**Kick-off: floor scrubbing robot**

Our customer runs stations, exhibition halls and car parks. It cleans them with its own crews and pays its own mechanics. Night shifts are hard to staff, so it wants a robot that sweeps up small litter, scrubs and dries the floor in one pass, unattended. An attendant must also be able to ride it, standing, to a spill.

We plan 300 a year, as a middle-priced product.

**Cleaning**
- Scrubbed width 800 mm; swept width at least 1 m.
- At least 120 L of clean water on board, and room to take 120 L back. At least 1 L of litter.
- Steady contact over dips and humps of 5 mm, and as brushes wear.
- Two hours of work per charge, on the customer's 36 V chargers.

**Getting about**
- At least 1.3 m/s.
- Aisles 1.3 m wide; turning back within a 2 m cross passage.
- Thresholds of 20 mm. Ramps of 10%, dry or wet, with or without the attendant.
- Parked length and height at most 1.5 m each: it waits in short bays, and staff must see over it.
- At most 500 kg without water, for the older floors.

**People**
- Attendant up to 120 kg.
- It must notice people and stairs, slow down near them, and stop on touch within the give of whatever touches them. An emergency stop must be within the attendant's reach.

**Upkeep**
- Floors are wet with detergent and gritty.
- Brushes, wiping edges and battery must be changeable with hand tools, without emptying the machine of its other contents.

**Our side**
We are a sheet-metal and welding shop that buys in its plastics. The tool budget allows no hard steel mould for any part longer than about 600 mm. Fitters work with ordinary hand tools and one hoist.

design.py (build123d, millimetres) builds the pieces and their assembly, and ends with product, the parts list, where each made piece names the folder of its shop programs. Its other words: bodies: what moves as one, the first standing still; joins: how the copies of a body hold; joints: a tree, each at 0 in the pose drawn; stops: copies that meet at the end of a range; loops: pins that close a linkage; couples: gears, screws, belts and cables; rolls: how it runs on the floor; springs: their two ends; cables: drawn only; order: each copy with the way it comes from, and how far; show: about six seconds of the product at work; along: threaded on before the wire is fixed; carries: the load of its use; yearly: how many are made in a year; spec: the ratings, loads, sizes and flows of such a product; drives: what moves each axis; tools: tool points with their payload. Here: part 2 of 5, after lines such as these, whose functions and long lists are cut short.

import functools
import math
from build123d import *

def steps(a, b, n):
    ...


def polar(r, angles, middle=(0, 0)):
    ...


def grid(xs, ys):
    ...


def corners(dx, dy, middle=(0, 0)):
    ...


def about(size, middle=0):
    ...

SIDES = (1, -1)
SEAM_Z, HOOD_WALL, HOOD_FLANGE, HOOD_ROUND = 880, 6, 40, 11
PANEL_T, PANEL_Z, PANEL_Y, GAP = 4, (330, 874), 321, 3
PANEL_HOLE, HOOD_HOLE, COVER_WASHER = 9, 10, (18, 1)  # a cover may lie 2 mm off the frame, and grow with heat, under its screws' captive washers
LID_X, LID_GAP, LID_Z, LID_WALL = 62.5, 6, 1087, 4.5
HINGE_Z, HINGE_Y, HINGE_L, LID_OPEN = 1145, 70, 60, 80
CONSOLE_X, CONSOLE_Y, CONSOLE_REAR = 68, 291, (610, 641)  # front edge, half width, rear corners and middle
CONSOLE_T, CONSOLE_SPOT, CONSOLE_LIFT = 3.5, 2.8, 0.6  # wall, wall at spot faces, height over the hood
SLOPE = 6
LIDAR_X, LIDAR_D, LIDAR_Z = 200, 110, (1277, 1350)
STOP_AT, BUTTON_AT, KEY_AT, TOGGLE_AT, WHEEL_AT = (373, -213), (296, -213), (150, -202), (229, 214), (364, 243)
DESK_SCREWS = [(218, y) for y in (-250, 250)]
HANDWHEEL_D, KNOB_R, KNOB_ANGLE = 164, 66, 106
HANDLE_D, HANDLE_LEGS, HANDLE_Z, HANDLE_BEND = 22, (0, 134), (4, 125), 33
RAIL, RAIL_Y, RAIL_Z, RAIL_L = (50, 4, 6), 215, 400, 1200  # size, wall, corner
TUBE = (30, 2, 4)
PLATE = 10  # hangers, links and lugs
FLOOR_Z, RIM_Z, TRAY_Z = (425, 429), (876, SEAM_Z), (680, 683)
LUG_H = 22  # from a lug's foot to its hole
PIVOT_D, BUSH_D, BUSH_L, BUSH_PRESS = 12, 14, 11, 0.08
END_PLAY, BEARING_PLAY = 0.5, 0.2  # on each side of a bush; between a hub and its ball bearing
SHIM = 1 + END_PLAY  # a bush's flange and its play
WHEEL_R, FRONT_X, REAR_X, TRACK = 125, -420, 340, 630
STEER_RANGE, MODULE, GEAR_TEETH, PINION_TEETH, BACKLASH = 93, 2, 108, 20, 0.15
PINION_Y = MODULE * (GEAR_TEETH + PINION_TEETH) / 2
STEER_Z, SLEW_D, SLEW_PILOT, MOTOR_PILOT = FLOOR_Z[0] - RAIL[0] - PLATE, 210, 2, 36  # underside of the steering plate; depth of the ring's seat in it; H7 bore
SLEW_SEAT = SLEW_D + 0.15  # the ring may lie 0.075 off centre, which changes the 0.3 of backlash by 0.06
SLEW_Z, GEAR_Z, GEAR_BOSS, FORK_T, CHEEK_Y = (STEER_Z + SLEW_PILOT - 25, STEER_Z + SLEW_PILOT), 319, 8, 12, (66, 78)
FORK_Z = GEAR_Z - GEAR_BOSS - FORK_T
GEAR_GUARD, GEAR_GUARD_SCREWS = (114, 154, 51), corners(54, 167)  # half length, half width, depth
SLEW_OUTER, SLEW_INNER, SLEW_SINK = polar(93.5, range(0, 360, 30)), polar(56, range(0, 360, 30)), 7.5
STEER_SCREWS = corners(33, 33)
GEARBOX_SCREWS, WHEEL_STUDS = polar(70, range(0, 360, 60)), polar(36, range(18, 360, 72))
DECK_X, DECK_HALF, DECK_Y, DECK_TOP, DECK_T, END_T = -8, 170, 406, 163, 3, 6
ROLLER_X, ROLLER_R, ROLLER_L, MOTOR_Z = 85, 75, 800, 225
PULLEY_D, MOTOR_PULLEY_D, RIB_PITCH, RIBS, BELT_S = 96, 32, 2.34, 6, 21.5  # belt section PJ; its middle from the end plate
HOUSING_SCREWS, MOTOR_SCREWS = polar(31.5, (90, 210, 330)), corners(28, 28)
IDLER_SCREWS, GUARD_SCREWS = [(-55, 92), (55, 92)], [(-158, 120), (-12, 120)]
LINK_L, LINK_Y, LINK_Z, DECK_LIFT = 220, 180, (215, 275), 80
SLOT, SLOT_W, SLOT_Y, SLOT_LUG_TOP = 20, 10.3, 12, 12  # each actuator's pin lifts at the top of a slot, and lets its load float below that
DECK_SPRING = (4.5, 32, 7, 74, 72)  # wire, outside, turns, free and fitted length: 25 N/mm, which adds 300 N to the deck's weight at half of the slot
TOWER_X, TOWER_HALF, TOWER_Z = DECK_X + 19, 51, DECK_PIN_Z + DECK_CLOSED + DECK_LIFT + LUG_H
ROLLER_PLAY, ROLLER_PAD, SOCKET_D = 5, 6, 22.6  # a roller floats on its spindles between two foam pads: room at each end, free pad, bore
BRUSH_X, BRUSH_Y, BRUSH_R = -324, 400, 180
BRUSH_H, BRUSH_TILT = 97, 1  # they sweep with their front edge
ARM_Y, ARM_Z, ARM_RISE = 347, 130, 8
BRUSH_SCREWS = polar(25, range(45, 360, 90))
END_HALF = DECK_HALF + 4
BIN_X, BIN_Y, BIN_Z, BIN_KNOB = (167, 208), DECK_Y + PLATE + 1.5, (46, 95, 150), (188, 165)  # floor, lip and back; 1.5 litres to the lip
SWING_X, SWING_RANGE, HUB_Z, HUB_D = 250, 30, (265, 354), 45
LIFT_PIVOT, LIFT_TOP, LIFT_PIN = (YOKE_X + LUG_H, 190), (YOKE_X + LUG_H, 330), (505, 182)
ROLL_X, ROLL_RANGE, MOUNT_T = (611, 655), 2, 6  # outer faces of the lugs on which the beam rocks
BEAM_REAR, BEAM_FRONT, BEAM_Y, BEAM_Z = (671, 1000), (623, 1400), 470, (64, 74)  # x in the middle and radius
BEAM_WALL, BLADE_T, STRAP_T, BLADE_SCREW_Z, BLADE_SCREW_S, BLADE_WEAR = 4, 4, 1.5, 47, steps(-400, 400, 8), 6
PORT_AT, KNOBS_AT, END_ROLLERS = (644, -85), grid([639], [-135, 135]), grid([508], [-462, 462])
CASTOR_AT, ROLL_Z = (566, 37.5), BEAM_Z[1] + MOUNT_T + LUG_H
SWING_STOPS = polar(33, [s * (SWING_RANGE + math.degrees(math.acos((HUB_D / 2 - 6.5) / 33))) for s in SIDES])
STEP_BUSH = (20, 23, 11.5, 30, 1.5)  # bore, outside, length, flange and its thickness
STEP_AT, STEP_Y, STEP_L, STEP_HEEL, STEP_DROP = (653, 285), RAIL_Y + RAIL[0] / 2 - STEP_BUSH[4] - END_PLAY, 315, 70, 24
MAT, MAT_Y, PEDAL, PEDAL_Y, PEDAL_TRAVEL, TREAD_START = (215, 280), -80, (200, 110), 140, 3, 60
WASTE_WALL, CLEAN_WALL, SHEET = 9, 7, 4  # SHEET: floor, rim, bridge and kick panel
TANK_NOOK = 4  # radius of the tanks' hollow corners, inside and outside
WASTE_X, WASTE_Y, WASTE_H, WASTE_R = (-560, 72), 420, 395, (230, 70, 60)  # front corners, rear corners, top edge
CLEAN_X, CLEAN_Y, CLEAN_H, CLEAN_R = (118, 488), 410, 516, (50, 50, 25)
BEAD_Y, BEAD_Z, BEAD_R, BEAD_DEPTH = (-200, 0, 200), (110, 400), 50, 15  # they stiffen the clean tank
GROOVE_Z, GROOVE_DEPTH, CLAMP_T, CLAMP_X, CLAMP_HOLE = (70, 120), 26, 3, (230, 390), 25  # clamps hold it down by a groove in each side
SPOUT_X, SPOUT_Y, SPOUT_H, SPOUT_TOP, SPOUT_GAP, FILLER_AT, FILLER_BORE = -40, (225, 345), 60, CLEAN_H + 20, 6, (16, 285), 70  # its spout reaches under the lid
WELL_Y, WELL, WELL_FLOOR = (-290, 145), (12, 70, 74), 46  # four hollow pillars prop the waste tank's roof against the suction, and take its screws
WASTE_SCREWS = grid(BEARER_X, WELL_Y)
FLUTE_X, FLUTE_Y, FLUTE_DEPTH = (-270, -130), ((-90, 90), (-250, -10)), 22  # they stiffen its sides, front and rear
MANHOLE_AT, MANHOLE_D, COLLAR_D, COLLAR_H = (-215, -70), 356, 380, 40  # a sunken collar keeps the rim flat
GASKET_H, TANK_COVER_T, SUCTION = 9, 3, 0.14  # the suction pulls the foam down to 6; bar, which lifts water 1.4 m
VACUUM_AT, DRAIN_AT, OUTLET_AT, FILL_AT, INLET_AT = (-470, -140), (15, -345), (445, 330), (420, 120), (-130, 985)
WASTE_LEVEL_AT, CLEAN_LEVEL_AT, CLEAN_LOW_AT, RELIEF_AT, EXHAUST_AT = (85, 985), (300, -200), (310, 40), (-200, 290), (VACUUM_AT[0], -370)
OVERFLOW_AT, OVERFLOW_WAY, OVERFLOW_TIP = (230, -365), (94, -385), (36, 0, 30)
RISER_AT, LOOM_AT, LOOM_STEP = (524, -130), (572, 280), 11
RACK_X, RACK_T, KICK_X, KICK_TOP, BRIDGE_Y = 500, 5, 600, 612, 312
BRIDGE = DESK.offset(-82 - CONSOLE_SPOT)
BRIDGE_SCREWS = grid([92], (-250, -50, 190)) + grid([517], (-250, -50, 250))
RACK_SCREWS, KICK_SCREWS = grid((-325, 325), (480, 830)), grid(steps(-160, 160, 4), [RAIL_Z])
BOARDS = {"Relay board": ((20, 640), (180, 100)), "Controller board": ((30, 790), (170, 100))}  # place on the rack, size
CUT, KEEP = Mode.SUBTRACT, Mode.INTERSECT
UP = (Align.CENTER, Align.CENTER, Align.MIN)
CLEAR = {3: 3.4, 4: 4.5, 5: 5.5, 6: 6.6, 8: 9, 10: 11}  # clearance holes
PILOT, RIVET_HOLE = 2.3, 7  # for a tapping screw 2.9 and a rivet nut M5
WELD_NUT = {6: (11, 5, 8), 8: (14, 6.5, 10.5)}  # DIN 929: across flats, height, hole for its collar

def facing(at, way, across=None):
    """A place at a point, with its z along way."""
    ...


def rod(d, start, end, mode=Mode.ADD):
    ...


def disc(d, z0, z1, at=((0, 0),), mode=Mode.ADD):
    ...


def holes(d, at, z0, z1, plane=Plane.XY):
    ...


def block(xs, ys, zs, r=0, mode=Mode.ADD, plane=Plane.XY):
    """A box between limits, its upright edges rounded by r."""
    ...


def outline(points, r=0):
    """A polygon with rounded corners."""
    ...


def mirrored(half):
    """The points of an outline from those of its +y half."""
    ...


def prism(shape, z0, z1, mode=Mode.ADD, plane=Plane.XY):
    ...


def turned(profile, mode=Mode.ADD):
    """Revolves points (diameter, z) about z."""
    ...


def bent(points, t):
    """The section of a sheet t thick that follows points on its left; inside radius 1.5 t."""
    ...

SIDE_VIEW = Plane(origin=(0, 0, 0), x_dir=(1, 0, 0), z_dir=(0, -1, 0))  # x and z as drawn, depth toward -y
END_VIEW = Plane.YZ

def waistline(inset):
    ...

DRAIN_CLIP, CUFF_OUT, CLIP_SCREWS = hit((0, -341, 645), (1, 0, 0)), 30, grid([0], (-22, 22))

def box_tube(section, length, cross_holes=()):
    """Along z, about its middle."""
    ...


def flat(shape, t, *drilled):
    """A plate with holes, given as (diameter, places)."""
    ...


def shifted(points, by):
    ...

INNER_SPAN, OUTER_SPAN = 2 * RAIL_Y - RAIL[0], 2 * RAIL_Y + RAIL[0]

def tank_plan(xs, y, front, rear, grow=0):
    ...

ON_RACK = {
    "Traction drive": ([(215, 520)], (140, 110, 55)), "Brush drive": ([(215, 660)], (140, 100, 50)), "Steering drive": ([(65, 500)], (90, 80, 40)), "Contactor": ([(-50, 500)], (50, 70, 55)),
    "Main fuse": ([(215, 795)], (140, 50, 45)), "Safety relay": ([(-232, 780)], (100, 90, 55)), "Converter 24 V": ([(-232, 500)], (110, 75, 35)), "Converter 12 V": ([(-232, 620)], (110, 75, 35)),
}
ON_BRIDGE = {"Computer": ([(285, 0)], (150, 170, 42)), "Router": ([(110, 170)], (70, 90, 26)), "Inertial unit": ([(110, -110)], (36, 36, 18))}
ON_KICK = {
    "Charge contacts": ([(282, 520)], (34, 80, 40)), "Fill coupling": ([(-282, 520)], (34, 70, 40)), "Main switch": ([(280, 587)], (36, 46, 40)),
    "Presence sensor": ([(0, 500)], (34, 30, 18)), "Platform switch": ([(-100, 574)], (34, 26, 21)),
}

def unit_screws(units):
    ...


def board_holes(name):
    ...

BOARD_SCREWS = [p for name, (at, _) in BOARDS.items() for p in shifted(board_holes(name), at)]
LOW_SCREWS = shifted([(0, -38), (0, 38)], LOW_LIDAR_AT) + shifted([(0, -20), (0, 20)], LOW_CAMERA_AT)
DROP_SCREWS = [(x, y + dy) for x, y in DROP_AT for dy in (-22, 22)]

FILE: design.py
def steering_blank():
    shape = outline(mirrored([(-215, 140), (-190, OUTER_SPAN / 2), (190, OUTER_SPAN / 2)]), 12)
    with BuildPart() as blank:
        add(flat(shape, PLATE, (150, [(0, 0)]), (MOTOR_PILOT - 1, [(0, PINION_Y)]), (8, SLEW_OUTER), (6, shifted(STEER_SCREWS, (0, PINION_Y)))))
        holes(5, shifted(LOW_SCREWS + DROP_SCREWS, (-FRONT_X, 0)) + GEAR_GUARD_SCREWS, 0, PLATE)
    return blank.part


def make_steering_plate():
    """The ring's seat and the motor's bore are milled in one set-up after welding; they hold the gears' distance to 0.05."""
    with BuildPart() as plate:
        add(steering_blank())
        holes(SLEW_SEAT, [(0, 0)], 0, SLEW_PILOT)
        holes(MOTOR_PILOT, [(0, PINION_Y)], 0, PLATE)
    return plate.part


def make_axle_hanger():
    height = FLOOR_Z[0] - WHEEL_R
    return flat(outline([(-42, -42), (42, -42), (70, height), (-70, height)], 8), PLATE, (24, [(0, 0)]))


STUB_SEAT = TRACK / 2 - 35 - OUTER_SPAN / 2 - PLATE
STUB_AXLE = [(23.8, -PLATE), (23.8, 0), (36, 0), (36, STUB_SEAT - 2), (32, STUB_SEAT), (24.98, STUB_SEAT), (24.98, STUB_SEAT + 69), (23, STUB_SEAT + 70)]


def shaft(profile, thread=0, depth=0):
    """A solid turned piece with a tapped hole in its upper end."""
    with BuildPart() as piece:
        turned([(0, profile[0][1]), *profile, (0, profile[-1][1])])
        if thread:
            tapped(thread, (0, 0, profile[-1][1]), (0, 0, -1), depth)
    return piece.part


PITCH = {3: 0.5, 4: 0.7, 5: 0.8, 6: 1, 8: 1.25, 10: 1.5, 12: 1.5, 20: 1.5}  # the last two are fine threads


def tapped(d, at, way, depth):
    """A blind thread, with the tap drill's hole three pitches deeper."""
    at, way = Vector(at), Vector(way)
    core = round(d - PITCH[d], 1)
    rod(d, at, at + way * depth, CUT)
    rod(core, at, at + way * (depth + 3 * PITCH[d]), CUT)
    with Locations(facing(at + way * (depth + 3 * PITCH[d]), way)):
        Cone(core / 2, 0, 0.3 * core, align=UP, mode=CUT)


def make_stub_axle():
    return shaft(STUB_AXLE, 10, 22)


def make_link_hanger():
    """Its origin is the lower pivot."""
    rise, lip = LINK_Z[1] - LINK_Z[0], RAIL_Z - LINK_Z[0] - DECK_LIFT / 2
    return flat(outline([(-19, -17), (19, -17), (19, lip - 40), (6, lip - 28), (6, lip + 18), (-48, lip + 18), (-48, lip - 28)], 4), PLATE, (10, [(0, 0), (0, rise)]))


def make_step_hanger():
    shape = outline(shifted([(540, 420), (598, 420), (598, 376), (672, 312), (672, 262), (572, 262), (540, 372)], (-STEP_AT[0], -STEP_AT[1])), 6)
    return flat(shape, PLATE, (STEP_BUSH[0], [(0, 0)]))


def lug(hole):
    with BuildPart() as piece:
        with BuildSketch():
            Circle(12)
            Polygon((-12, 0), (-18, -LUG_H), (18, -LUG_H), (12, 0), align=None)
            Circle(hole / 2, mode=CUT)
        extrude(amount=PLATE)
    return piece.part


def make_clevis_lug():
    return lug(10.2)


def make_pivot_lug():
    return lug(10)


def make_slot_lug():
    """Its origin is the pin's place at the top of the slot."""
    with BuildPart() as piece:
        prism(outline([(-18, -LUG_H - SLOT), (18, -LUG_H - SLOT), (15, SLOT_LUG_TOP), (-15, SLOT_LUG_TOP)], 2), 0, PLATE)
        with BuildSketch():
            with Locations((0, -SLOT / 2)):
                SlotCenterToCenter(SLOT, SLOT_W, rotation=90)
        extrude(amount=PLATE, mode=CUT)
    return piece.part


def make_tower():
    """One of two like halves, which are welded together and carry the deck actuator over its window."""
    with BuildPart() as tower:
        prism(bent([(-TOWER_HALF, 0), (-TOWER_HALF, TOWER_Z - FLOOR_Z[1]), (0, TOWER_Z - FLOOR_Z[1])], 5), -32, 32, plane=SIDE_VIEW)
    return tower.part


def make_swing_plate():
    return flat(outline([(-40, -55), (35, -55), (35, 55), (-40, 55)], 8), 12, (24, [(0, 0)]), (8, SWING_STOPS))


SWING_POST = [(23.8, -20), (23.8, -8), (40, -8), (40, 0), (29.93, 0), (29.93, HUB_Z[1] - HUB_Z[0] + 2.3), (28, HUB_Z[1] - HUB_Z[0] + 3.3)]


def make_swing_post():
    return shaft(SWING_POST, 10, 22)


def make_tray():
    return flat(tank_plan(WASTE_X, WASTE_Y - 10, *WASTE_R[:2]), 3, (CLEAR[8], WASTE_SCREWS), (64, [VACUUM_AT, DRAIN_AT]))


def make_rack():
    shape = outline(mirrored([(440, 340), (868, 340)]), 5).rotate(Axis.Z, 90)
    return flat(shape, RACK_T, (CLEAR[6], RACK_SCREWS), (4, unit_screws(ON_RACK)), (3, BOARD_SCREWS))


MAGNET_Z = STEP_AT[1] + STEP_L - 26


def make_kick_panel():
    with BuildPart() as kick:
        prism(outline(mirrored([(380, 312), (421, 312), (421, 354), (KICK_TOP, 354)]), 3).rotate(Axis.Z, 90), 0, SHEET)
        for d, at in ((CLEAR[4], KICK_SCREWS), (CLEAR[6], [(0, MAGNET_Z)]), (4, unit_screws(ON_KICK)), (24, [p[0][0] for p in ON_KICK.values()])):
            holes(d, at, 0, SHEET)
    return kick.part


def make_sill():
    """On the kick panel, it shuts the electrics in from below; the door hangs over its edge."""
    with BuildPart() as sill:
        prism(waistline(PANEL_T + 2), 0, SHEET)
        block((KICK_X, 700), about(2 * 354), (0, SHEET), mode=KEEP)
    return sill.part


def bridge_z(x, under=0):
    return BRIDGE.origin.Z - (x - BRIDGE.origin.X) * math.tan(math.radians(SLOPE)) - under / math.cos(math.radians(SLOPE))


MAST_U = (LIDAR_X - BRIDGE.origin.X) / math.cos(math.radians(SLOPE))
MAST_SCREWS, BRACKET_SCREWS = corners(30, 30, (MAST_U, 0)), grid([50], steps(-90, 90, 4))
COLUMN_SCREWS, ENCODER_SCREWS = shifted(polar(29, (60, 180, 300)), WHEEL_AT), shifted([(0, -42), (0, 42)], WHEEL_AT)


def make_bridge():
    with BuildPart() as bridge:
        front, rear = 111, RACK_X - SHEET
        line = [(79, SEAM_Z), (front, SEAM_Z), (front, bridge_z(front, SHEET)), (rear, bridge_z(rear, SHEET)), (rear, SEAM_Z), (RACK_X + 30, SEAM_Z)]
        prism(bent(line, SHEET), -BRIDGE_Y, BRIDGE_Y, plane=SIDE_VIEW)
        holes(CLEAR[6], BRIDGE_SCREWS, SEAM_Z, SEAM_Z + SHEET)
        block((490, 540), about(70, RISER_AT[1]), (SEAM_Z - 1, 1030), mode=CUT)  # the suction hose passes the rear leg
        block((70, 125), (SPOUT_Y[0] - 10, BRIDGE_Y), (SEAM_Z - 1, FLOOR_Z[1] + SPOUT_TOP + 10), mode=CUT)  # the clean tank's spout
        for ys in ((-260, -30), (30, 170)):
            block(ys, (920, 1050), (100, 120), 20, CUT, END_VIEW)
        block((-50, 260), (920, 1028), (490, 510), 20, CUT, END_VIEW)
        holes(4, MAST_SCREWS + BRACKET_SCREWS + COLUMN_SCREWS + DESK_SCREWS + unit_screws(ON_BRIDGE) + ENCODER_SCREWS, -SHEET, 0, BRIDGE)
        holes(30, [WHEEL_AT], -SHEET, 0, BRIDGE)
    return bridge.part


HANDLE_SCREWS = grid(HANDLE_LEGS, [16])


def make_handle_plate():
    return flat(outline([(-20, 0), (HANDLE_LEGS[1] + 16, 0), (HANDLE_LEGS[1] + 16, 28), (-20, 28)], 3), PLATE, (CLEAR[8], HANDLE_SCREWS))


HINGE_SCREWS = [(LID_X + 24, s * HINGE_Y + y) for s in SIDES for y in (-18, 18)]


def make_hinge_bracket():
    with BuildPart() as bracket:
        prism(bent([(CONSOLE_X, HINGE_Z - 8), (116, HINGE_Z - 8), (116, bridge_z(116)), (151, bridge_z(151))], 5), -110, 110, plane=SIDE_VIEW)
        holes(5, HINGE_SCREWS, HINGE_Z - 8, HINGE_Z)
        holes(CLEAR[4], BRACKET_SCREWS, 0, 5, BRIDGE)
    return bracket.part


def make_mast_foot():
    return flat(outline(mirrored([(-40, 40), (40, 40)]), 6), 5, (CLEAR[4], corners(30, 30)))


MAST_Z = (bridge_z(LIDAR_X, -5), LIDAR_Z[0] - 5)
LIDAR_SCREWS = polar(38, (60, 180, 300))


def make_mast():
    with BuildPart() as mast:
        add(box_tube(TUBE, 2 * (MAST_Z[1] - MAST_Z[0])))
        split(bisect_by=Plane(Rot(0, SLOPE, 0)))
    return mast.part


def make_mast_head():
    return flat(Face(Wire.make_circle(50)), 5, (CLEAR[5], LIDAR_SCREWS), (18, [(32, 0)]))


def make_camera_bracket():
    with BuildPart() as bracket:
        prism(bent([(12, 0), (-14, 0), (-14, -64)], 2), -32, 32, plane=SIDE_VIEW)
        holes(CLEAR[5], [(0, -20), (0, 20)], -2, 0)
        holes(CLEAR[3], [(-22, -53), (22, -53)], -14, -12, END_VIEW)
        holes(10, [(0, -53)], -14, -12, END_VIEW)
    return bracket.part


# ======== Steering and drive wheel


def gear_outline(teeth):
    """Involute teeth of 20 degrees, one of them on +x."""
    pitch = MODULE * teeth / 2
    base, root, tip = pitch * math.cos(math.radians(20)), pitch - 1.25 * MODULE, pitch + MODULE

    def half(r):
        a, p = math.acos(min(base / r, 1)), math.radians(20)
        return math.degrees((math.pi * MODULE / 2 - BACKLASH) / (2 * pitch) + math.tan(p) - p - math.tan(a) + a)

    edges, start = [], max(base, root)
    for k in range(teeth):
        mid = 360 * k / teeth
        at = lambda r, s, turn=0: Vector(*polar(r, [mid + turn + s * half(r)])[0])
        for s in SIDES:
            edges.append(Edge.make_three_point_arc(*(at(r, s) for r in (start, 0.55 * start + 0.45 * tip, tip))))
            if start > root:
                edges.append(Edge.make_line(at(root, s), at(start, s)))
        edges += [Edge.make_line(at(tip, -1), at(tip, 1)), Edge.make_line(at(root, 1), at(root, -1, 360 / teeth))]
    return Face(Wire(edges))


def keyway(bore, width, z0, z1):
    """DIN 6885, on +x."""
    block((0, bore / 2 + KEY_RISE[width] + 0.3), about(width), (z0, z1), mode=CUT)


KEY_RISE = {4: 1.5, 5: 2}
GEAR_BLANK = [(138, -GEAR_BOSS), (138, 0), (MODULE * (GEAR_TEETH + 2), 0), (MODULE * (GEAR_TEETH + 2), 20), (138, 20), (138, 23), (89.95, 23), (89.95, 28), (88, 29)]
PINION_BLANK = [(MODULE * (PINION_TEETH + 2), 0), (MODULE * (PINION_TEETH + 2), 20), (32, 20), (32, 37), (30, 38)]


def make_steering_gear():
    with BuildPart() as gear:
        prism(gear_outline(GEAR_TEETH), 0, 20)
        turned([(0, -GEAR_BOSS), GEAR_BLANK[0], *GEAR_BLANK[5:], (0, 29)])
        holes(60, [(0, 0)], -GEAR_BOSS, 29)
        holes(CLEAR[8], SLEW_INNER, -GEAR_BOSS, 23)
    return gear.part


def make_pinion():
    with BuildPart() as pinion:
        prism(gear_outline(PINION_TEETH), 0, 20)
        turned([(0, 20), *PINION_BLANK[2:], (0, 38)])
        holes(16, [(0, 0)], 0, 38)
        keyway(16, 5, 0, 38)
        rod(5, (0, 0, 29), (0, 20, 29), CUT)
    return pinion.part


def make_fork_top():
    return flat(outline([(-72, -72), (72, -72), (72, 122), (-72, 122)], 20), FORK_T, (60, [(0, 0)]), (CLEAR[8], SLEW_INNER))


def make_fork_cheek():
    height = FORK_Z - WHEEL_R
    with BuildPart() as cheek:
        with BuildSketch():
            Circle(86)
            Polygon((-86, 0), (86, 0), (72, height), (-72, height), align=None)
        extrude(amount=CHEEK_Y[1] - CHEEK_Y[0])
        for d, at in ((112.6, [(0, 0)]), (8, GEARBOX_SCREWS), (40, [(0, height - 32)])):
            holes(d, at, 0, 12)
    return cheek.part


def make_gear_guard():
    """One of two like halves, which hangs under the steering plate and closes round the gear's boss."""
    x, y, deep = GEAR_GUARD
    with BuildPart() as guard:
        prism(bent([(-y - 24, -1.5), (-y, -1.5), (-y, -deep), (y, -deep), (y, -1.5), (y + 24, -1.5)], 1.5), 0.5, x - 7, plane=END_VIEW)
        prism(bent([(x - 20, -deep), (x, -deep), (x, -1)], 1.5), 7 - y, y - 7, plane=SIDE_VIEW)
        holes(GEAR_BLANK[0][0] + 6, [(0, 0)], -deep, -deep + 2)
        holes(CLEAR[5], GEAR_GUARD_SCREWS[2:], -2, 0)
    return guard.part


def make_gusset():
    return flat(outline([(0, 0), (38, 0), (38, -12), (10, -85), (0, -85)]), PLATE)


# ======== Scrub deck


def make_deck():
    """Its slanted rear edge turns the litter down into the bin."""
    with BuildPart() as deck:
        prism(bent([(DECK_HALF + 20, DECK_TOP - 20), (DECK_HALF, DECK_TOP), (-DECK_HALF, DECK_TOP), (-DECK_HALF, 45)], DECK_T), -DECK_Y, DECK_Y, plane=SIDE_VIEW)
    return deck.part


def make_deck_beam():
    return box_tube(TUBE, 2 * DECK_Y)


def make_end_plate():
    """Drives the roller at -x; the other roller comes out through its arch."""
    motor, axle, idler = (-ROLLER_X, MOTOR_Z), (-ROLLER_X, ROLLER_R), (ROLLER_X, ROLLER_R)
    with BuildPart() as plate:
        x, high = END_HALF, DECK_TOP + TUBE[0] + 3
        prism(outline([(-x, 38), (14 - x, 30), (x - 14, 30), (x, 38), (x, high), (-25, high), (-25, MOTOR_Z + 55), (-145, MOTOR_Z + 55), (-145, high), (-x, high)], 6), 0, END_T)
        for d, at in ((2 * ROLLER_R + 6, [idler]), (50, [axle]), (38, [motor]), (5, shifted(HOUSING_SCREWS, axle) + GUARD_SCREWS), (6, shifted(IDLER_SCREWS, idler))):
            holes(d, at, 0, END_T)
        with BuildSketch():
            with Locations(*shifted(MOTOR_SCREWS, motor)):
                SlotCenterToCenter(8, CLEAR[6], rotation=90)  # to tension the belt
        extrude(amount=END_T, mode=CUT)
    return plate.part


def make_idler_plate():
    return flat(outline([(-35, -42), (35, -42), (72, 70), (72, 107), (-72, 107), (-72, 70)], 10), END_T, (50, [(0, 0)]), (5, HOUSING_SCREWS), (CLEAR[6], IDLER_SCREWS))


def make_belt_guard():
    with BuildPart() as guard:
        prism(bent([(-168, 0), (-143, 0), (-143, 39), (-27, 39), (-27, 0), (-2, 0)], 1.5), 35, MOTOR_Z + 30)
        prism(bent([(2, MOTOR_Z + 38), (39, MOTOR_Z + 38), (39, MOTOR_Z)], 1.5), -138, -32, plane=END_VIEW)
        holes(CLEAR[5], GUARD_SCREWS, -2, 0, SIDE_VIEW)
    return guard.part


def sleeve(outer, inner):
    with BuildPart() as piece:
        turned(outer + inner[::-1])
    return piece.part


HOUSING = [(48, -36), (49.9, -35), (49.9, 0), (76, 0), (76, 7), (74, 8)]
SEAT, RING_Z = 34.99, (-28, -2)  # K7 for a 6003 bearing; where the two bearings begin, behind the shaft seal
HOUSING_BORE = [(36, -36), (SEAT, -35.5), (SEAT, RING_Z[0] + 10), (30, RING_Z[0] + 10), (30, RING_Z[1]), (SEAT, RING_Z[1]), (SEAT, 7.5), (36, 8)]


def make_bearing_housing():
    with BuildPart() as housing:
        add(sleeve(HOUSING, HOUSING_BORE))
        holes(CLEAR[5], HOUSING_SCREWS, 0, 8)
    return housing.part


JOURNAL, HUB_SEAT = 17.01, 8 + BEARING_PLAY  # k5; the hub is clamped on a shoulder, so its screw does not load the bearings
SPINDLE = [(20, -72), (22, -71), (22, RING_Z[0] - 0.6), (21.4, RING_Z[0]), (JOURNAL, RING_Z[0]), (JOURNAL, HUB_SEAT - 0.3), (16.4, HUB_SEAT), (13.98, HUB_SEAT), (13.98, 30), (13, 30.5)]
DRIVE_PIN_Z, KEY_L, SPINDLE_KEY_Z = -60, 14, 19


def key_seat(z):
    """For a key 5 x 5 on a shaft of 14."""
    with BuildSketch(Plane.YZ.offset(4)) as seat:
        with Locations((0, z)):
            SlotOverall(KEY_L, 5, rotation=90)
    return seat.sketch


def make_spindle():
    with BuildPart() as spindle:
        add(shaft(SPINDLE, 5, 10))
        extrude(key_seat(SPINDLE_KEY_Z), 5, mode=CUT)
        rod(6, (0, -12, DRIVE_PIN_Z), (0, 12, DRIVE_PIN_Z), CUT)
    return spindle.part


SPACER = [(22, HUB_SEAT), (22, 9.5), (42, 9.5), (42, 12), (22, 12), (22, 31), (20, 32)]  # its collar flings the splash off the outer bearing
SPACER_BORE = [(14, HUB_SEAT), (14, 32)]
RING_SPACER, RING_SPACER_BORE = ([(d, RING_Z[0] + 10), (d, RING_Z[1])] for d in (22, 18))


def make_ring_spacer():
    """Between the inner rings, so that the spindle is pressed in without load on the balls."""
    return sleeve(RING_SPACER, RING_SPACER_BORE)


def make_idler_sleeve():
    return sleeve(SPACER, SPACER_BORE)


RIB_Z, RIB_DEPTH, RIB_ROOT = [BELT_S + RIB_PITCH * (k - (RIBS - 1) / 2) for k in range(RIBS)], 2, 0.4


def pulley(blank, bore, key):
    d = max(p[0] for p in blank)
    with BuildPart() as wheel:
        add(sleeve(blank, [(bore, blank[0][1]), (bore, blank[-1][1])]))
        mouth = RIB_ROOT / 2 + (RIB_DEPTH + 1) * math.tan(math.radians(20))
        for z in RIB_Z:
            turned([(d + 2, z - mouth), (d + 2, z + mouth), (d - 2 * RIB_DEPTH, z + RIB_ROOT / 2), (d - 2 * RIB_DEPTH, z - RIB_ROOT / 2)], CUT)
        keyway(bore, key, blank[0][1], blank[-1][1])
    return wheel.part


PULLEY = [(22, HUB_SEAT), (22, 12), (PULLEY_D, 12), (PULLEY_D, 31), (PULLEY_D - 2, 32)]
MOTOR_PULLEY = [(MOTOR_PULLEY_D - 2, 11), (MOTOR_PULLEY_D, 12), (MOTOR_PULLEY_D, 31), (MOTOR_PULLEY_D - 2, 32)]


def make_roller_pulley():
    return pulley(PULLEY, 14, 5)


def make_motor_pulley():
    return pulley(MOTOR_PULLEY, 12, 4)


def make_deck_cheek():
    low, high = (z - DECK_TOP for z in LINK_Z)
    front, rear = about(TUBE[0], DECK_X)  # it steps over the deck beam
    return flat(outline([(rear, 0), (34, 0), (34, 8), (15, high + 15), (-15, high + 15), (front, TUBE[0]), (rear, TUBE[0])], 3), PLATE, (10, [(0, low), (0, high)]))


def make_link():
    with BuildPart() as link:
        with BuildSketch():
            with Locations((LINK_L / 2, 0)):
                SlotCenterToCenter(LINK_L, 28)
        extrude(amount=PLATE)
        holes(BUSH_D, [(0, 0), (LINK_L, 0)], 0, PLATE)
    return link.part


def pipe(d, wall, length):
    with BuildPart() as tube:
        Cylinder(d / 2, length, align=UP)
        Cylinder(d / 2 - wall, length, align=UP, mode=CUT)
    return tube.part


TIE = (20, 3, 2 * (LINK_Y - SHIM - PLATE))
SPRAY, SPRAY_HOLES, JET_D = (12, 1.5, 760), steps(15, 745, 20), 1


def make_deck_spring():
    return pipe(DECK_SPRING[1], DECK_SPRING[0], DECK_SPRING[4])


def make_link_tie():
    return pipe(*TIE)


def make_spray_bar():
    with BuildPart() as bar:
        add(pipe(*SPRAY))
        for z in SPRAY_HOLES:
            rod(JET_D, (0, 0, z), (10, 0, z), CUT)
    return bar.part


ARM_X = DECK_X - DECK_HALF - LUG_H


def make_brush_arm():
    """Its two heels meet the deck at the ends of its travel."""
    upper = [(LUG_H * math.cos(a := math.radians(ARM_RISE)) - h * math.sin(a), LUG_H * math.sin(a) + h * math.cos(a)) for h in (10, 19)]
    nose_x, tilt = BRUSH_X - ARM_X - 40, math.radians(BRUSH_TILT)
    seat = [(x, BRUSH_H / math.cos(tilt) + (x + ARM_X - BRUSH_X + BRUSH_R) * math.tan(tilt) - ARM_Z) for x in (nose_x, LUG_H)]
    return flat(outline([*seat, (LUG_H, -16), (17, -10), (17, 6), *upper, (-20, 20), (nose_x, -13)]), PLATE, (BUSH_D, [(0, 0)]))


def make_brush_plate():
    return flat(outline(mirrored([(-45, BRUSH_Y - ARM_Y + 4), (45, BRUSH_Y - ARM_Y + 4)]), 10), 5, (26, [(0, 0)]), (CLEAR[5], BRUSH_SCREWS))


def make_bin_hanger():
    front, rear, floor, roof = DECK_X + END_HALF, BIN_X[1] + 1, BIN_Z[0], BIN_Z[2] + 1
    points = [(front, floor - 12), (rear + 12, floor - 12), (rear + 12, roof + 28), (front, roof + 28), (front, roof), (rear, roof), (rear, floor), (front, floor)]
    return flat(outline(points, 2), PLATE, (8, [BIN_KNOB]))


def make_bin():
    """It slides out to the left, under the skirt, once its knob is out."""
    (front, rear), (floor, lip, back) = BIN_X, BIN_Z
    with BuildPart() as tray:
        prism(bent([(front, lip), (front, floor), (rear, floor), (rear, back)], 1.5), 7 - BIN_Y, BIN_Y - 7, plane=SIDE_VIEW)
        prism(bent([(-BIN_Y, BIN_KNOB[1] + 14), (-BIN_Y, floor), (BIN_Y, floor), (BIN_Y, lip)], 1.5), front + 5, rear - 5, plane=END_VIEW)
        holes(CLEAR[8], [BIN_KNOB], 0, BIN_Y, SIDE_VIEW)
        holes(4, grid([BIN_KNOB[0]], steps(-360, 360, 18)), floor, floor + 2)  # it drains ahead of the squeegee
    return tray.part


# ======== Squeegee and platform

SWING_HUB = [(HUB_D - 2, 0), (HUB_D, 1), (HUB_D, HUB_Z[1] - HUB_Z[0] - 2), (HUB_D - 2, HUB_Z[1] - HUB_Z[0] - 1)]
SWING_HUB_BORE = [(35, 0), (34, 0.5), (34, SWING_HUB[-1][1] - 0.5), (35, SWING_HUB[-1][1])]


def make_swing_hub():
    return sleeve(SWING_HUB, SWING_HUB_BORE)


def make_yoke():
    return flat(outline([(-34, 166), (34, 166), (34, 361), (-34, 361)], 2), PLATE)


TRAIL_Y = 30.5 + SHIM  # inner faces of the trailing arms
ROLL_STOP_Z = ROLL_Z - (LUG_H - (TRAIL_Y + PLATE) * math.sin(math.radians(ROLL_RANGE))) / math.cos(math.radians(ROLL_RANGE))


def make_trailing_arm():
    """The underside of its tail stops the beam's rocking."""
    tail, high = ROLL_X[1] + SHIM + PLATE + 4, ROLL_Z + 18
    points = [(289, 175), (289, 206), (400, 194), (495, 155), (594, high), (tail, high), (tail, ROLL_STOP_Z), (585, ROLL_STOP_Z), (585, 20), (547, 20), (526, 100), (400, 161)]
    shape = outline(shifted(points, (-LIFT_PIVOT[0], -LIFT_PIVOT[1])), 4)
    return flat(shape, PLATE, (BUSH_D, [(0, 0)]), (10, [(CASTOR_AT[0] - LIFT_PIVOT[0], CASTOR_AT[1] - LIFT_PIVOT[1])]))


def make_roll_plate():
    return flat(outline(mirrored([(-TRAIL_Y, 15), (TRAIL_Y, 15)]), 1), PLATE, (BUSH_D, [(0, 0)]))


def make_arm_bridge():
    return flat(outline(mirrored([(-25, TRAIL_Y), (25, TRAIL_Y)]), 2), PLATE)


def make_beam_mount():
    return flat(outline(mirrored([(591, 60), (617, 155), (657, 155), (667, 60)]), 6), MOUNT_T, (50, [PORT_AT]), (CLEAR[8], KNOBS_AT))


def arc_x(arc, y):
    return arc[0] - arc[1] + math.sqrt(arc[1] ** 2 - y * y)


def make_beam_top():
    with BuildPart() as plate:
        with BuildSketch():
            with BuildLine():
                ends = [ThreePointArc((arc_x(a, BEAM_Y), -BEAM_Y), (a[0], 0), (arc_x(a, BEAM_Y), BEAM_Y)) for a in (BEAM_FRONT, BEAM_REAR)]
                Line(ends[0] @ 0, ends[1] @ 0)
                Line(ends[0] @ 1, ends[1] @ 1)
            make_face()
            for x, y in END_ROLLERS:
                s = math.copysign(1, y)
                add(outline([(x - 16, y + 16 * s), (x - 16, y - 22 * s), (x + 66, y - 60 * s), (x + 39, y + 7 * s), (x + 16, y + 16 * s)][:: int(s)]))
        extrude(amount=BEAM_Z[1] - BEAM_Z[0], dir=(0, 0, 1))
        for d, at in ((35, [PORT_AT]), (8, KNOBS_AT), (10, END_ROLLERS)):
            holes(d, at, 0, BEAM_Z[1] - BEAM_Z[0])
    return plate.part


# Rolled strips: the arc they follow, inner radius from that arc, thickness, heights, hole
STRIPS = {
    "rear_wall": (BEAM_REAR, -BEAM_WALL, BEAM_WALL, (24, BEAM_Z[0]), 4), "rear_blade": (BEAM_REAR, 0, BLADE_T, (0, BEAM_Z[0] - 1), 5), "rear_strap": (BEAM_REAR, BLADE_T, STRAP_T, (32, 62), CLEAR[4]),
    "front_wall": (BEAM_FRONT, 0, BEAM_WALL, (24, BEAM_Z[0]), 4), "front_blade": (BEAM_FRONT, -BLADE_T, BLADE_T, (0, BEAM_Z[0] - 1), 5), "front_strap": (BEAM_FRONT, -BLADE_T - STRAP_T, STRAP_T, (32, 62), CLEAR[4]),
}
NOTCHES, NOTCH = steps(-360, 360, 9), (8, 12)  # the blades are drawn straight


def strip_half(arc):
    return math.degrees(math.asin((BEAM_Y - 4) / arc[1]))


def strip_hole(name):
    """A blade has slots: it is set 2 mm lower, so that it bends back on the floor, and lower again as it wears."""
    d, slot = STRIPS[name][4], BLADE_WEAR * name.endswith("blade")
    with BuildSketch(mode=Mode.PRIVATE) as hole:
        with Locations((0, BLADE_SCREW_Z + slot / 2)):
            SlotCenterToCenter(slot, d, rotation=90) if slot else Circle(d / 2)
    return hole.sketch


def strip(name):
    """About the centre of its arc."""
    arc, start, t, (z0, z1), hole = STRIPS[name]
    r, half = arc[1] + start, strip_half(arc)
    with BuildPart() as piece:
        with BuildSketch(Plane.XZ.rotated((0, 0, -half))):
            with Locations((r + t / 2, (z0 + z1) / 2)):
                Rectangle(t, z1 - z0)
        revolve(axis=Axis.Z, revolution_arc=2 * half)
        for s in BLADE_SCREW_S:
            prism(strip_hole(name), r - 5, r + 10, CUT, END_VIEW.rotated((0, 0, math.degrees(s / arc[1]))))
        if name == "front_blade":
            with Locations(*[Rot(0, 0, math.degrees(s / arc[1])) * Pos(r, 0, 0) for s in NOTCHES]):
                Box(20, NOTCH[0], 2 * NOTCH[1], mode=CUT)  # let the water in
    return piece.part


def make_rear_wall():
    return strip("rear_wall")


def make_rear_blade():
    return strip("rear_blade")


def make_rear_strap():
    return strip("rear_strap")


def make_front_wall():
    return strip("front_wall")


def make_front_blade():
    return strip("front_blade")


def make_front_strap():
    return strip("front_strap")


PORT = (38, 1.5, 20)


def make_port():
    return pipe(*PORT)


PEDAL_SCREWS = corners(PEDAL[0] / 2 - 25, PEDAL[1] / 2 + 6)
PEDAL_MIDDLE = TREAD_START + MAT[0] / 2


def make_platform():
    """Folded up, about its pivot. A lip stiffens its free edge."""
    with BuildPart() as step:
        prism(bent([(18, STEP_Y), (-STEP_DROP, STEP_Y), (-STEP_DROP, -STEP_Y), (18, -STEP_Y)], 4), -STEP_HEEL, STEP_L - 11)
        prism(bent([(18, STEP_L), (-STEP_DROP, STEP_L), (-STEP_DROP, STEP_L - 30)], 4), 11 - STEP_Y, STEP_Y - 11, plane=SIDE_VIEW)
        holes(STEP_BUSH[1], [(0, 0)], -STEP_Y, STEP_Y, SIDE_VIEW)
        holes(4, [(PEDAL_Y + y, PEDAL_MIDDLE + x) for x, y in PEDAL_SCREWS], -STEP_DROP, 4 - STEP_DROP, END_VIEW)
        holes(10, [(PEDAL_Y, PEDAL_MIDDLE)], -STEP_DROP, 4 - STEP_DROP, END_VIEW)  # the pedal's lead
    return step.part


def make_step_boss():
    """It stands on the inside of the platform's side wall; its chamfer clears the bend."""
    return lathe((STEP_BUSH[1], 0), (27, 0), (36, 4.5), (36, 6), (STEP_BUSH[1], 6))


def make_step_axle():
    """It ends 0.2 short of each hanger's outer face, so that the washers bear on the hangers and hold it endways."""
    d, half = STEP_BUSH[0] - 0.04, OUTER_SPAN / 2 + PLATE - 0.2
    with BuildPart() as axle:
        turned([(0, -half), (d - 1, -half), (d, 0.5 - half), (d, half - 0.5), (d - 1, half), (0, half)])
        for s in SIDES:
            tapped(10, (0, 0, s * half), (0, 0, -s), 22)
    return axle.part


def make_mat():
    return flat(outline(mirrored([(0, MAT[1] / 2), (MAT[0], MAT[1] / 2)]), 15), 4, (12, grid(steps(30, 185, 4), steps(-110, 110, 5))))

# ======== Tanks and pipes


@functools.cache
def tank_body(xs, y, height, radii, beads, inset):
    with BuildPart() as body:
        prism(tank_plan(xs, y, *radii[:2], -inset), inset, height - inset)
        fillet(body.edges().group_by(Axis.Z)[-1], radii[2] - inset)
        fillet(body.edges().group_by(Axis.Z)[0], 20 - inset)
        with BuildSketch(Plane.XZ) as half:
            with Locations((0, sum(BEAD_Z) / 2)):
                SlotCenterToCenter(BEAD_Z[1] - BEAD_Z[0], 2 * (BEAD_R + inset), rotation=90)
            split(bisect_by=Plane.YZ)
        bead = revolve(half.sketch, Axis.Z, mode=Mode.PRIVATE)
        for x, turn in ((xs[0] - BEAD_R + BEAD_DEPTH, 180), (xs[1] + BEAD_R - BEAD_DEPTH, 0)):
            for at in beads:
                add(Pos(x, at) * Rot(0, 0, turn) * bead, mode=CUT)
    return body.part


def rounded_box(xs, ys, zs, r, grow):
    with BuildPart() as box:
        block(*[(a - grow, b + grow) for a, b in (xs, ys, zs)])
        fillet(box.edges(), r + grow)
    return box.part


FLUTE_OUT = BEAD_R - FLUTE_DEPTH
FLUTES = grid(FLUTE_X, about(2 * (WASTE_Y + FLUTE_OUT))) + grid([WASTE_X[0] - FLUTE_OUT], FLUTE_Y[0]) + grid([WASTE_X[1] + FLUTE_OUT], FLUTE_Y[1])


def recess(profile, radii):
    """A round hollow in a tank, from points (diameter, z) and the radius at each."""
    with BuildPart(mode=Mode.PRIVATE) as hollow:
        with BuildSketch(Plane.XZ) as section:
            add(outline([(d / 2, z) for d, z in profile]))
            for (d, z), r in zip(profile, radii):
                if r:
                    fillet(section.vertices().sort_by_distance((d / 2, z, 0))[0], r)
        revolve(axis=Axis.Z)
    return hollow.part


@functools.cache
def waste_body(inset):
    """The mould's room, or what lies so far inside it."""
    hole, foot, mouth, collar = (d + 2 * inset for d in (*WELL, COLLAR_D))
    high, ledge, ridge, nook = WASTE_H - inset, WELL_FLOOR - inset, TANK_NOOK + WASTE_WALL - inset, TANK_NOOK + inset
    well = [(0, -1), (WELL[2], -1), (WELL[2], inset), (hole, inset), (hole, ledge), (foot, ledge), (mouth, high), (mouth + 30, high), (mouth + 30, WASTE_H + 1), (0, WASTE_H + 1)]
    manhole = [(0, high - COLLAR_H), (collar, high - COLLAR_H), (collar, high), (collar + 30, high), (collar + 30, WASTE_H + 1), (0, WASTE_H + 1)]
    spout_z = FLOOR_Z[1] + CLEAN_H - SPOUT_H - TRAY_Z[1]
    with BuildPart() as body:
        add(tank_body(WASTE_X, WASTE_Y, WASTE_H, WASTE_R, (), inset))
        holes(2 * (BEAD_R + inset), FLUTES, 0, WASTE_H)
        fillet(body.edges(Select.NEW), ridge)
        add(rounded_box((SPOUT_X, 200), (SPOUT_Y[0], 500), (spout_z, 500), 15, SPOUT_GAP + inset), mode=CUT)
        fillet(body.edges(Select.NEW), ridge)
        with Locations(MANHOLE_AT):
            add(recess(manhole, (0, nook, ridge)), mode=CUT)
        with Locations(*WASTE_SCREWS):
            add(recess(well, (0, 0, 0, ridge, ridge, nook, ridge)), mode=CUT)
    return body.part


@functools.cache
def clean_body(inset):
    with BuildPart() as body:
        add(tank_body(CLEAN_X, CLEAN_Y, CLEAN_H, CLEAN_R, BEAD_Y, inset))
        add(rounded_box((SPOUT_X, sum(CLEAN_X) / 2 + 30), SPOUT_Y, (CLEAN_H - SPOUT_H, SPOUT_TOP), 15, -inset))
        fillet(body.edges(Select.NEW), TANK_NOOK + inset)
        for s in SIDES:
            block(about(2 * (GROOVE_DEPTH + inset), s * CLEAN_Y), (GROOVE_Z[0] - inset, GROOVE_Z[1] + inset), CLEAN_X, TANK_NOOK + inset, CUT, END_VIEW)
            fillet(body.edges(Select.NEW), TANK_NOOK + CLEAN_WALL - inset)
    return body.part


# Ports: diameter, place on the outer skin, way in
WASTE_PORTS = [
    (48, (*VACUUM_AT, 0), (0, 0, 1)), (22, (*DRAIN_AT, 0), (0, 0, 1)), (48, (*RELIEF_AT, WASTE_H), (0, 0, -1)),
    *[(d, (WASTE_X[1], y, z - TRAY_Z[1]), (-1, 0, 0)) for d, (y, z) in ((48, INLET_AT), (20, WASTE_LEVEL_AT))],
]
CLEAN_PORTS = [
    (10, (*OUTLET_AT, 0), (0, 0, 1)), (20, (CLEAN_LOW_AT[0], -CLEAN_Y, CLEAN_LOW_AT[1]), (0, 1, 0)),
    *[(d, (*at, CLEAN_H), (0, 0, -1)) for d, at in ((10, FILL_AT), (20, CLEAN_LEVEL_AT), (19, OVERFLOW_AT))], (FILLER_BORE, (*FILLER_AT, SPOUT_TOP), (0, 0, -1)),
]


def tank(body, wall, ports):
    with BuildPart() as piece:
        add(body(0))
        add(body(wall), mode=CUT)
        for d, at, way in ports:
            rod(d, at, Vector(at) + Vector(way) * wall, CUT)
    return piece.part


def make_waste_tank():
    with BuildPart() as waste:
        add(tank(waste_body, WASTE_WALL, WASTE_PORTS))
        holes(MANHOLE_D, [MANHOLE_AT], WASTE_H - COLLAR_H - WASTE_WALL, WASTE_H)
    return waste.part


def make_clean_tank():
    return tank(clean_body, CLEAN_WALL, CLEAN_PORTS)


def make_tank_clamp():
    """Its origin lies on the floor, at the tank's side."""
    with BuildPart() as clamp:
        prism(bent([(TANK_NOOK + 1 - GROOVE_DEPTH, GROOVE_Z[0]), (4.5, GROOVE_Z[0]), (4.5, 0), (CLAMP_HOLE + 14, 0)], CLAMP_T), -25, 25, plane=END_VIEW)
        holes(CLEAR[8], [(0, CLAMP_HOLE)], 0, CLAMP_T)
    return clamp.part


def make_tank_cover():
    """It lies on the gasket under the lid, and bears the suction."""
    with BuildPart() as cover:
        disc(COLLAR_D + 60, 0, TANK_COVER_T)
    return cover.part


STANDPIPE, INLET_PIPE = (40, 2, 120), (40, 2, 110)
STANDPIPE_Z, SOCKET = 650, 15  # its foot; depth of a pipe's socket


def make_standpipe():
    return pipe(*STANDPIPE)


def make_inlet_pipe():
    return pipe(*INLET_PIPE)


def make_drain_clip():
    with BuildPart() as clip:
        block(about(24), about(60), (0, 3), 4)
        block(about(16), about(20), (3, 9))
        rod(49, (0, -10, CUFF_OUT), (0, 10, CUFF_OUT))
        rod(41.4, (0, -10, CUFF_OUT), (0, 10, CUFF_OUT), CUT)
        block(about(36), about(20), (CUFF_OUT, 60), mode=CUT)
        holes(CLEAR[4], CLIP_SCREWS, 0, 3)
    return clip.part


# ======== Handwheel and grab handle

COLUMN_TOP = 8 + 82 + CONSOLE_SPOT  # 8 above the console
COLUMN = [(68, 0), (70, 1), (70, 8), (46, 8), (46, COLUMN_TOP - 1), (44, COLUMN_TOP)]
COLUMN_BORE = [(36, 0), (SEAT, 0.5), (SEAT, 10), (30, 10), (30, COLUMN_TOP - 10), (SEAT, COLUMN_TOP - 10), (SEAT, COLUMN_TOP - 0.5), (36, COLUMN_TOP)]


def make_column():
    with BuildPart() as column:
        add(sleeve(COLUMN, COLUMN_BORE))
        holes(CLEAR[4], shifted(COLUMN_SCREWS, (-WHEEL_AT[0], -WHEEL_AT[1])), 0, 8)
    return column.part


WHEEL_SEAT = COLUMN_TOP + BEARING_PLAY
WHEEL_SHAFT = [(9, -23), (10, -22.5), (10, -5), (22, -5), (22, 0), (JOURNAL, 0), (JOURNAL, WHEEL_SEAT - 0.3), (16.4, WHEEL_SEAT), (13.98, WHEEL_SEAT), (13.98, WHEEL_SEAT + 19.5), (13, WHEEL_SEAT + 20)]


def make_handwheel_shaft():
    with BuildPart() as spindle:
        add(shaft(WHEEL_SHAFT, 5, 10))
        extrude(key_seat(WHEEL_SEAT + 10), 5, mode=CUT)
    return spindle.part


HANDWHEEL = [(22, 0), (22, 3), (60, 3), (HANDWHEEL_D - 12, 24), (HANDWHEEL_D, 30), (HANDWHEEL_D, 40), (HANDWHEEL_D - 8, 44)]
HANDWHEEL_DISH = [(14, 0), (14, 21), (34, 21), (36, 24), (76, 24), (100, 44)]
KNOB_THREAD = 16
KNOB = [(6.4, 1 - KNOB_THREAD), (8, 2 - KNOB_THREAD), (8, -2.5), (6, -2.5), (6, 0), (30, 0), (30, 116), (26, 118)]


def make_handwheel():
    with BuildPart() as wheel:
        add(sleeve(HANDWHEEL, HANDWHEEL_DISH))
        keyway(14, 5, 0, 21)
        tapped(8, (KNOB_R, 0, 44), (0, 0, -1), KNOB_THREAD)
    return wheel.part


def make_knob():
    return shaft(KNOB)


def make_friction_ring():
    return pipe(46, 4.5, 4)


def make_grab_handle():
    """In the side view, on its own middle plane."""
    with BuildPart() as handle:
        with BuildLine() as path:
            FilletPolyline(*[(x, 0, z) for x, z in zip(sorted(HANDLE_LEGS * 2), (*HANDLE_Z, *HANDLE_Z[::-1]))], radius=HANDLE_BEND)
        with BuildSketch(Plane.XY.offset(HANDLE_Z[0])):
            Circle(HANDLE_D / 2)
        sweep(path=path.line)
        for x, z in HANDLE_SCREWS:
            rod(8, (x, 12, z), (x, -12, z), CUT)
    return handle.part


def board(name):
    w, h = BOARDS[name][1]
    return flat(outline(mirrored([(-w / 2, h / 2), (w / 2, h / 2)])), 1.6, (3.2, board_holes(name)))


def make_relay_board():
    return board("Relay board")


def make_controller_board():
    return board("Controller board")


# ======== Bought parts, drawn to their outer sizes

CAP_HEAD = {3: 5.5, 4: 7, 5: 8.5, 6: 10, 8: 13, 10: 16}
BUTTON_HEAD = {3: 5.7, 4: 7.6, 5: 9.5, 6: 10.5}
PAN_HEAD = {2.9: (5.5, 2.4), 4.2: (8, 3.5)}


def lathe(*profile):
    with BuildPart() as piece:
        turned(profile)
    return piece.part


def hexagon(across, z0, z1, mode=Mode.ADD):
    prism(outline(polar(across / math.sqrt(3), range(0, 360, 60))), z0, z1, mode)


@functools.cache
def make_screw(name):
    """From its name: ISO4762 M8x20, ISO7380 M5x12 or TAPPING 4.2x13."""
    kind, size = name.split()
    d, length = (float(v) for v in size.lstrip("M").split("x"))
    shank = [(0, -length), (d - 1, -length), (d, 0.5 - length), (d, 0)]
    with BuildPart() as screw:
        if kind == "ISO4762":
            turned([*shank, (CAP_HEAD[d], 0), (CAP_HEAD[d], 0.9 * d), (CAP_HEAD[d] - 0.2 * d, d), (0, d)])
            hexagon(0.8 * d, 0.45 * d, d, CUT)
        elif kind == "ISO7380":
            turned([*shank, (BUTTON_HEAD[d], 0), (BUTTON_HEAD[d], 0.1 * d), (1.5 * d, 0.38 * d), (0.8 * d, 0.55 * d), (0, 0.55 * d)])
            hexagon(0.6 * d, 0.2 * d, d, CUT)
        else:
            wide, high = PAN_HEAD[d]
            turned([(0, -length), (0.8, -length), (d, 0.8 * d - length), (d, 0), (wide, 0), (wide, 0.58 * high), (0.65 * wide, high), (0, high)])
            for size in ((0.9, d), (d, 0.9)):
                block(about(size[0]), about(size[1]), (high / 2, high), mode=CUT)
    return screw.part


def make_washer_screw(length):
    """A button screw M5 with a captive washer, whose underside is z = 0."""
    with BuildPart() as screw:
        add(Pos(0, 0, COVER_WASHER[1]) * make_screw(f"ISO7380 M5x{length}"))
        disc(COVER_WASHER[0], 0, COVER_WASHER[1])
    return screw.part


def make_shoulder_screw(d, length, thread, reach):
    """The shoulder stands on z = 0."""
    with BuildPart() as screw:
        turned([(0, -reach), (thread - 1, -reach), (thread, 0.5 - reach), (thread, 0), (d - 0.04, 0), (d - 0.04, length), (d + 6, length), (d + 6, length + 8), (0, length + 8)])
        hexagon(d / 2, length + 3, length + 8, CUT)
    return screw.part


def make_nut(d, across, high):
    with BuildPart() as nut:
        hexagon(across, 0, high)
        holes(d, [(0, 0)], 0, high)
    return nut.part


def make_weld_nut(d):
    across, high, hole = WELD_NUT[d]
    with BuildPart() as nut:
        hexagon(across, 0, high)
        disc(hole - 0.06, -0.8, 0)
        holes(d, [(0, 0)], -1, high)
    return nut.part


def make_rivet_nut():
    """Flush head; the collar that setting folds behind the wall is left off."""
    return lathe((6, 0), (RIVET_HOLE + 0.08, 0), (RIVET_HOLE + 0.08, 12), (5, 12), (5, 6), (6, 6))


def make_lock_nut(d, across, high):
    with BuildPart() as nut:
        hexagon(across, 0, 0.74 * high)
        disc(0.92 * across, 0, high)
        holes(d, [(0, 0)], 0, high)
    return nut.part


def make_ring(outer, inner, high):
    return lathe((inner, 0), (outer, 0), (outer, high), (inner, high))


def make_bush(bore, outer, length, flange, thick):
    return lathe((bore + 0.06, 0), (flange, 0), (flange, thick), (outer + BUSH_PRESS, thick), (outer + BUSH_PRESS, length), (bore + 0.06, length))


def make_inner_ring():
    """Its row of balls is drawn as a ridge, which runs in the outer ring's groove."""
    return lathe((17, 0), (22.8, 0), (22.8, 3), (28, 3), (28, 7), (22.8, 7), (22.8, 10), (17, 10))


def make_outer_ring():
    return lathe((22.9, 0), (35, 0), (35, 10), (22.9, 10), (22.9, 7.03), (28.1, 7.03), (28.1, 2.97), (22.9, 2.97))


def make_roller_pad():
    return lathe((0, 0), (20, 0), (20, ROLLER_PAD), (0, ROLLER_PAD))


def make_shaft_seal():
    """22 x 35 x 7; its lip points to -z."""
    return lathe((35.2, 0), (35.2, 7), (24, 7), (21.6, 2), (22.6, 0), (26, 0), (27, 5), (32, 5), (32, 0))


def make_clamp_collar():
    with BuildPart() as collar:
        add(make_ring(40, 20, 15))
        block((0, 20), about(1.6), (0, 15), mode=CUT)
        rod(6, (14.5, -8, 7.5), (14.5, 8, 7.5))  # its screw
    return collar.part


def make_key():
    with BuildPart() as key:
        extrude(key_seat(0), 5)
    return key.part


def make_pin(d, length):
    return lathe((0, 0), (d - 1, 0), (d, 0.5), (d, length - 0.5), (d - 1, length), (0, length))


def make_set_screw():
    with BuildPart() as screw:
        turned([(0, -8), (3.5, -8), (5, -7.2), (5, 0), (0, 0)])
        hexagon(2.5, -3, 0, CUT)
    return screw.part


def make_standoff(d, across, length, stud):
    with BuildPart() as post:
        hexagon(across, 0, length)
        disc(d, -stud, 0)
        holes(d, [(0, 0)], length - 2 * d - 1, length)
    return post.part


def make_star_knob(d, length):
    with BuildPart() as knob:
        disc(40, 14, 27)
        holes(14, polar(24, range(0, 360, 60)), 14, 27)
        disc(20, 0, 14)
        disc(d, -length, 0)
    return knob.part


def make_slew_outer():
    with BuildPart() as ring:
        turned([(147.7, 0), (SLEW_D, 0), (SLEW_D, 24.5), (SLEW_D - 1, 25), (147.7, 25), (147.7, 18), (158.7, 12.5), (147.7, 7)])
        holes(9, SLEW_OUTER, 0, 25)
        holes(14, SLEW_OUTER, 0, SLEW_SINK)
    return ring.part


def make_slew_inner():
    with BuildPart() as ring:
        turned([(90, 0), (147.5, 0), (147.5, 7), (158.5, 12.5), (147.5, 18), (147.5, 25), (90, 25)])
        holes(8, SLEW_INNER, 0, 25)
    return ring.part


def make_steering_motor():
    with BuildPart() as motor:
        block(about(84), about(84), (0, 10), 6)
        turned([(16.1, -4), (MOTOR_PILOT - 1, -4), (MOTOR_PILOT - 0.03, -3.5), (MOTOR_PILOT - 0.03, 0), (70, 0), (70, 95), (76, 95), (76, 205), (60, 205), (60, 236), (52, 240), (0, 240), (0, 30.1), (24.1, 30.1), (24.1, 19.9), (16.1, 19.9)])
        holes(16.1, [(0, 0)], -4, 20)
        holes(CLEAR[6], STEER_SCREWS, 0, 10)
        block(about(24), (-48, -30), (170, 200), 3)  # plug
    return motor.part


def make_steering_shaft():
    with BuildPart() as output:
        turned([(0, -56), (15, -56), (15.98, -55.5), (15.98, 20), (24, 20), (24, 30), (0, 30)])
        block((4, 10), about(5), (-53, -22))  # key
    return output.part


def make_gearbox():
    y = CHEEK_Y[1]
    with BuildPart() as case:
        turned([(50.1, -15.5), (108, -15.5), (108, y - 12), (111.9, y - 12), (111.9, y), (160, y), (160, y + 10), (0, y + 10), (0, 20.1), (70.1, 20.1), (70.1, 4.9), (50.1, 4.9)])
        holes(CLEAR[8], GEARBOX_SCREWS, y, y + 10)
    return case.part


def make_gearbox_output():
    with BuildPart() as flange:
        turned([(0, -36), (49.95, -36), (49.95, -30), (96, -30), (96, -16), (50, -16), (50, 5), (70, 5), (70, 20), (0, 20)])
        holes(10, WHEEL_STUDS, -30, -16)
    return flange.part


def make_traction_motor():
    with BuildPart() as motor:
        disc(122, 0, 82)
        holes(5, polar(61, range(195, 346, 15)), 8, 74)  # cooling grooves
        block(about(50), (50, 78), (30, 76), 5)  # terminal box
    return motor.part


def make_brake():
    with BuildPart() as brake:
        turned([(0, 0), (103, 0), (103, 8), (96, 8), (96, 12), (103, 12), (103, 30), (0, 30)])
        block((45, 92), about(14), (13, 19), 4, plane=Plane.XY.rotated((0, 0, 150)))  # hand release, to push the robot without power
    return brake.part


def make_wheel_encoder():
    return lathe((0, 0), (56, 0), (56, 11), (50, 14), (0, 14))
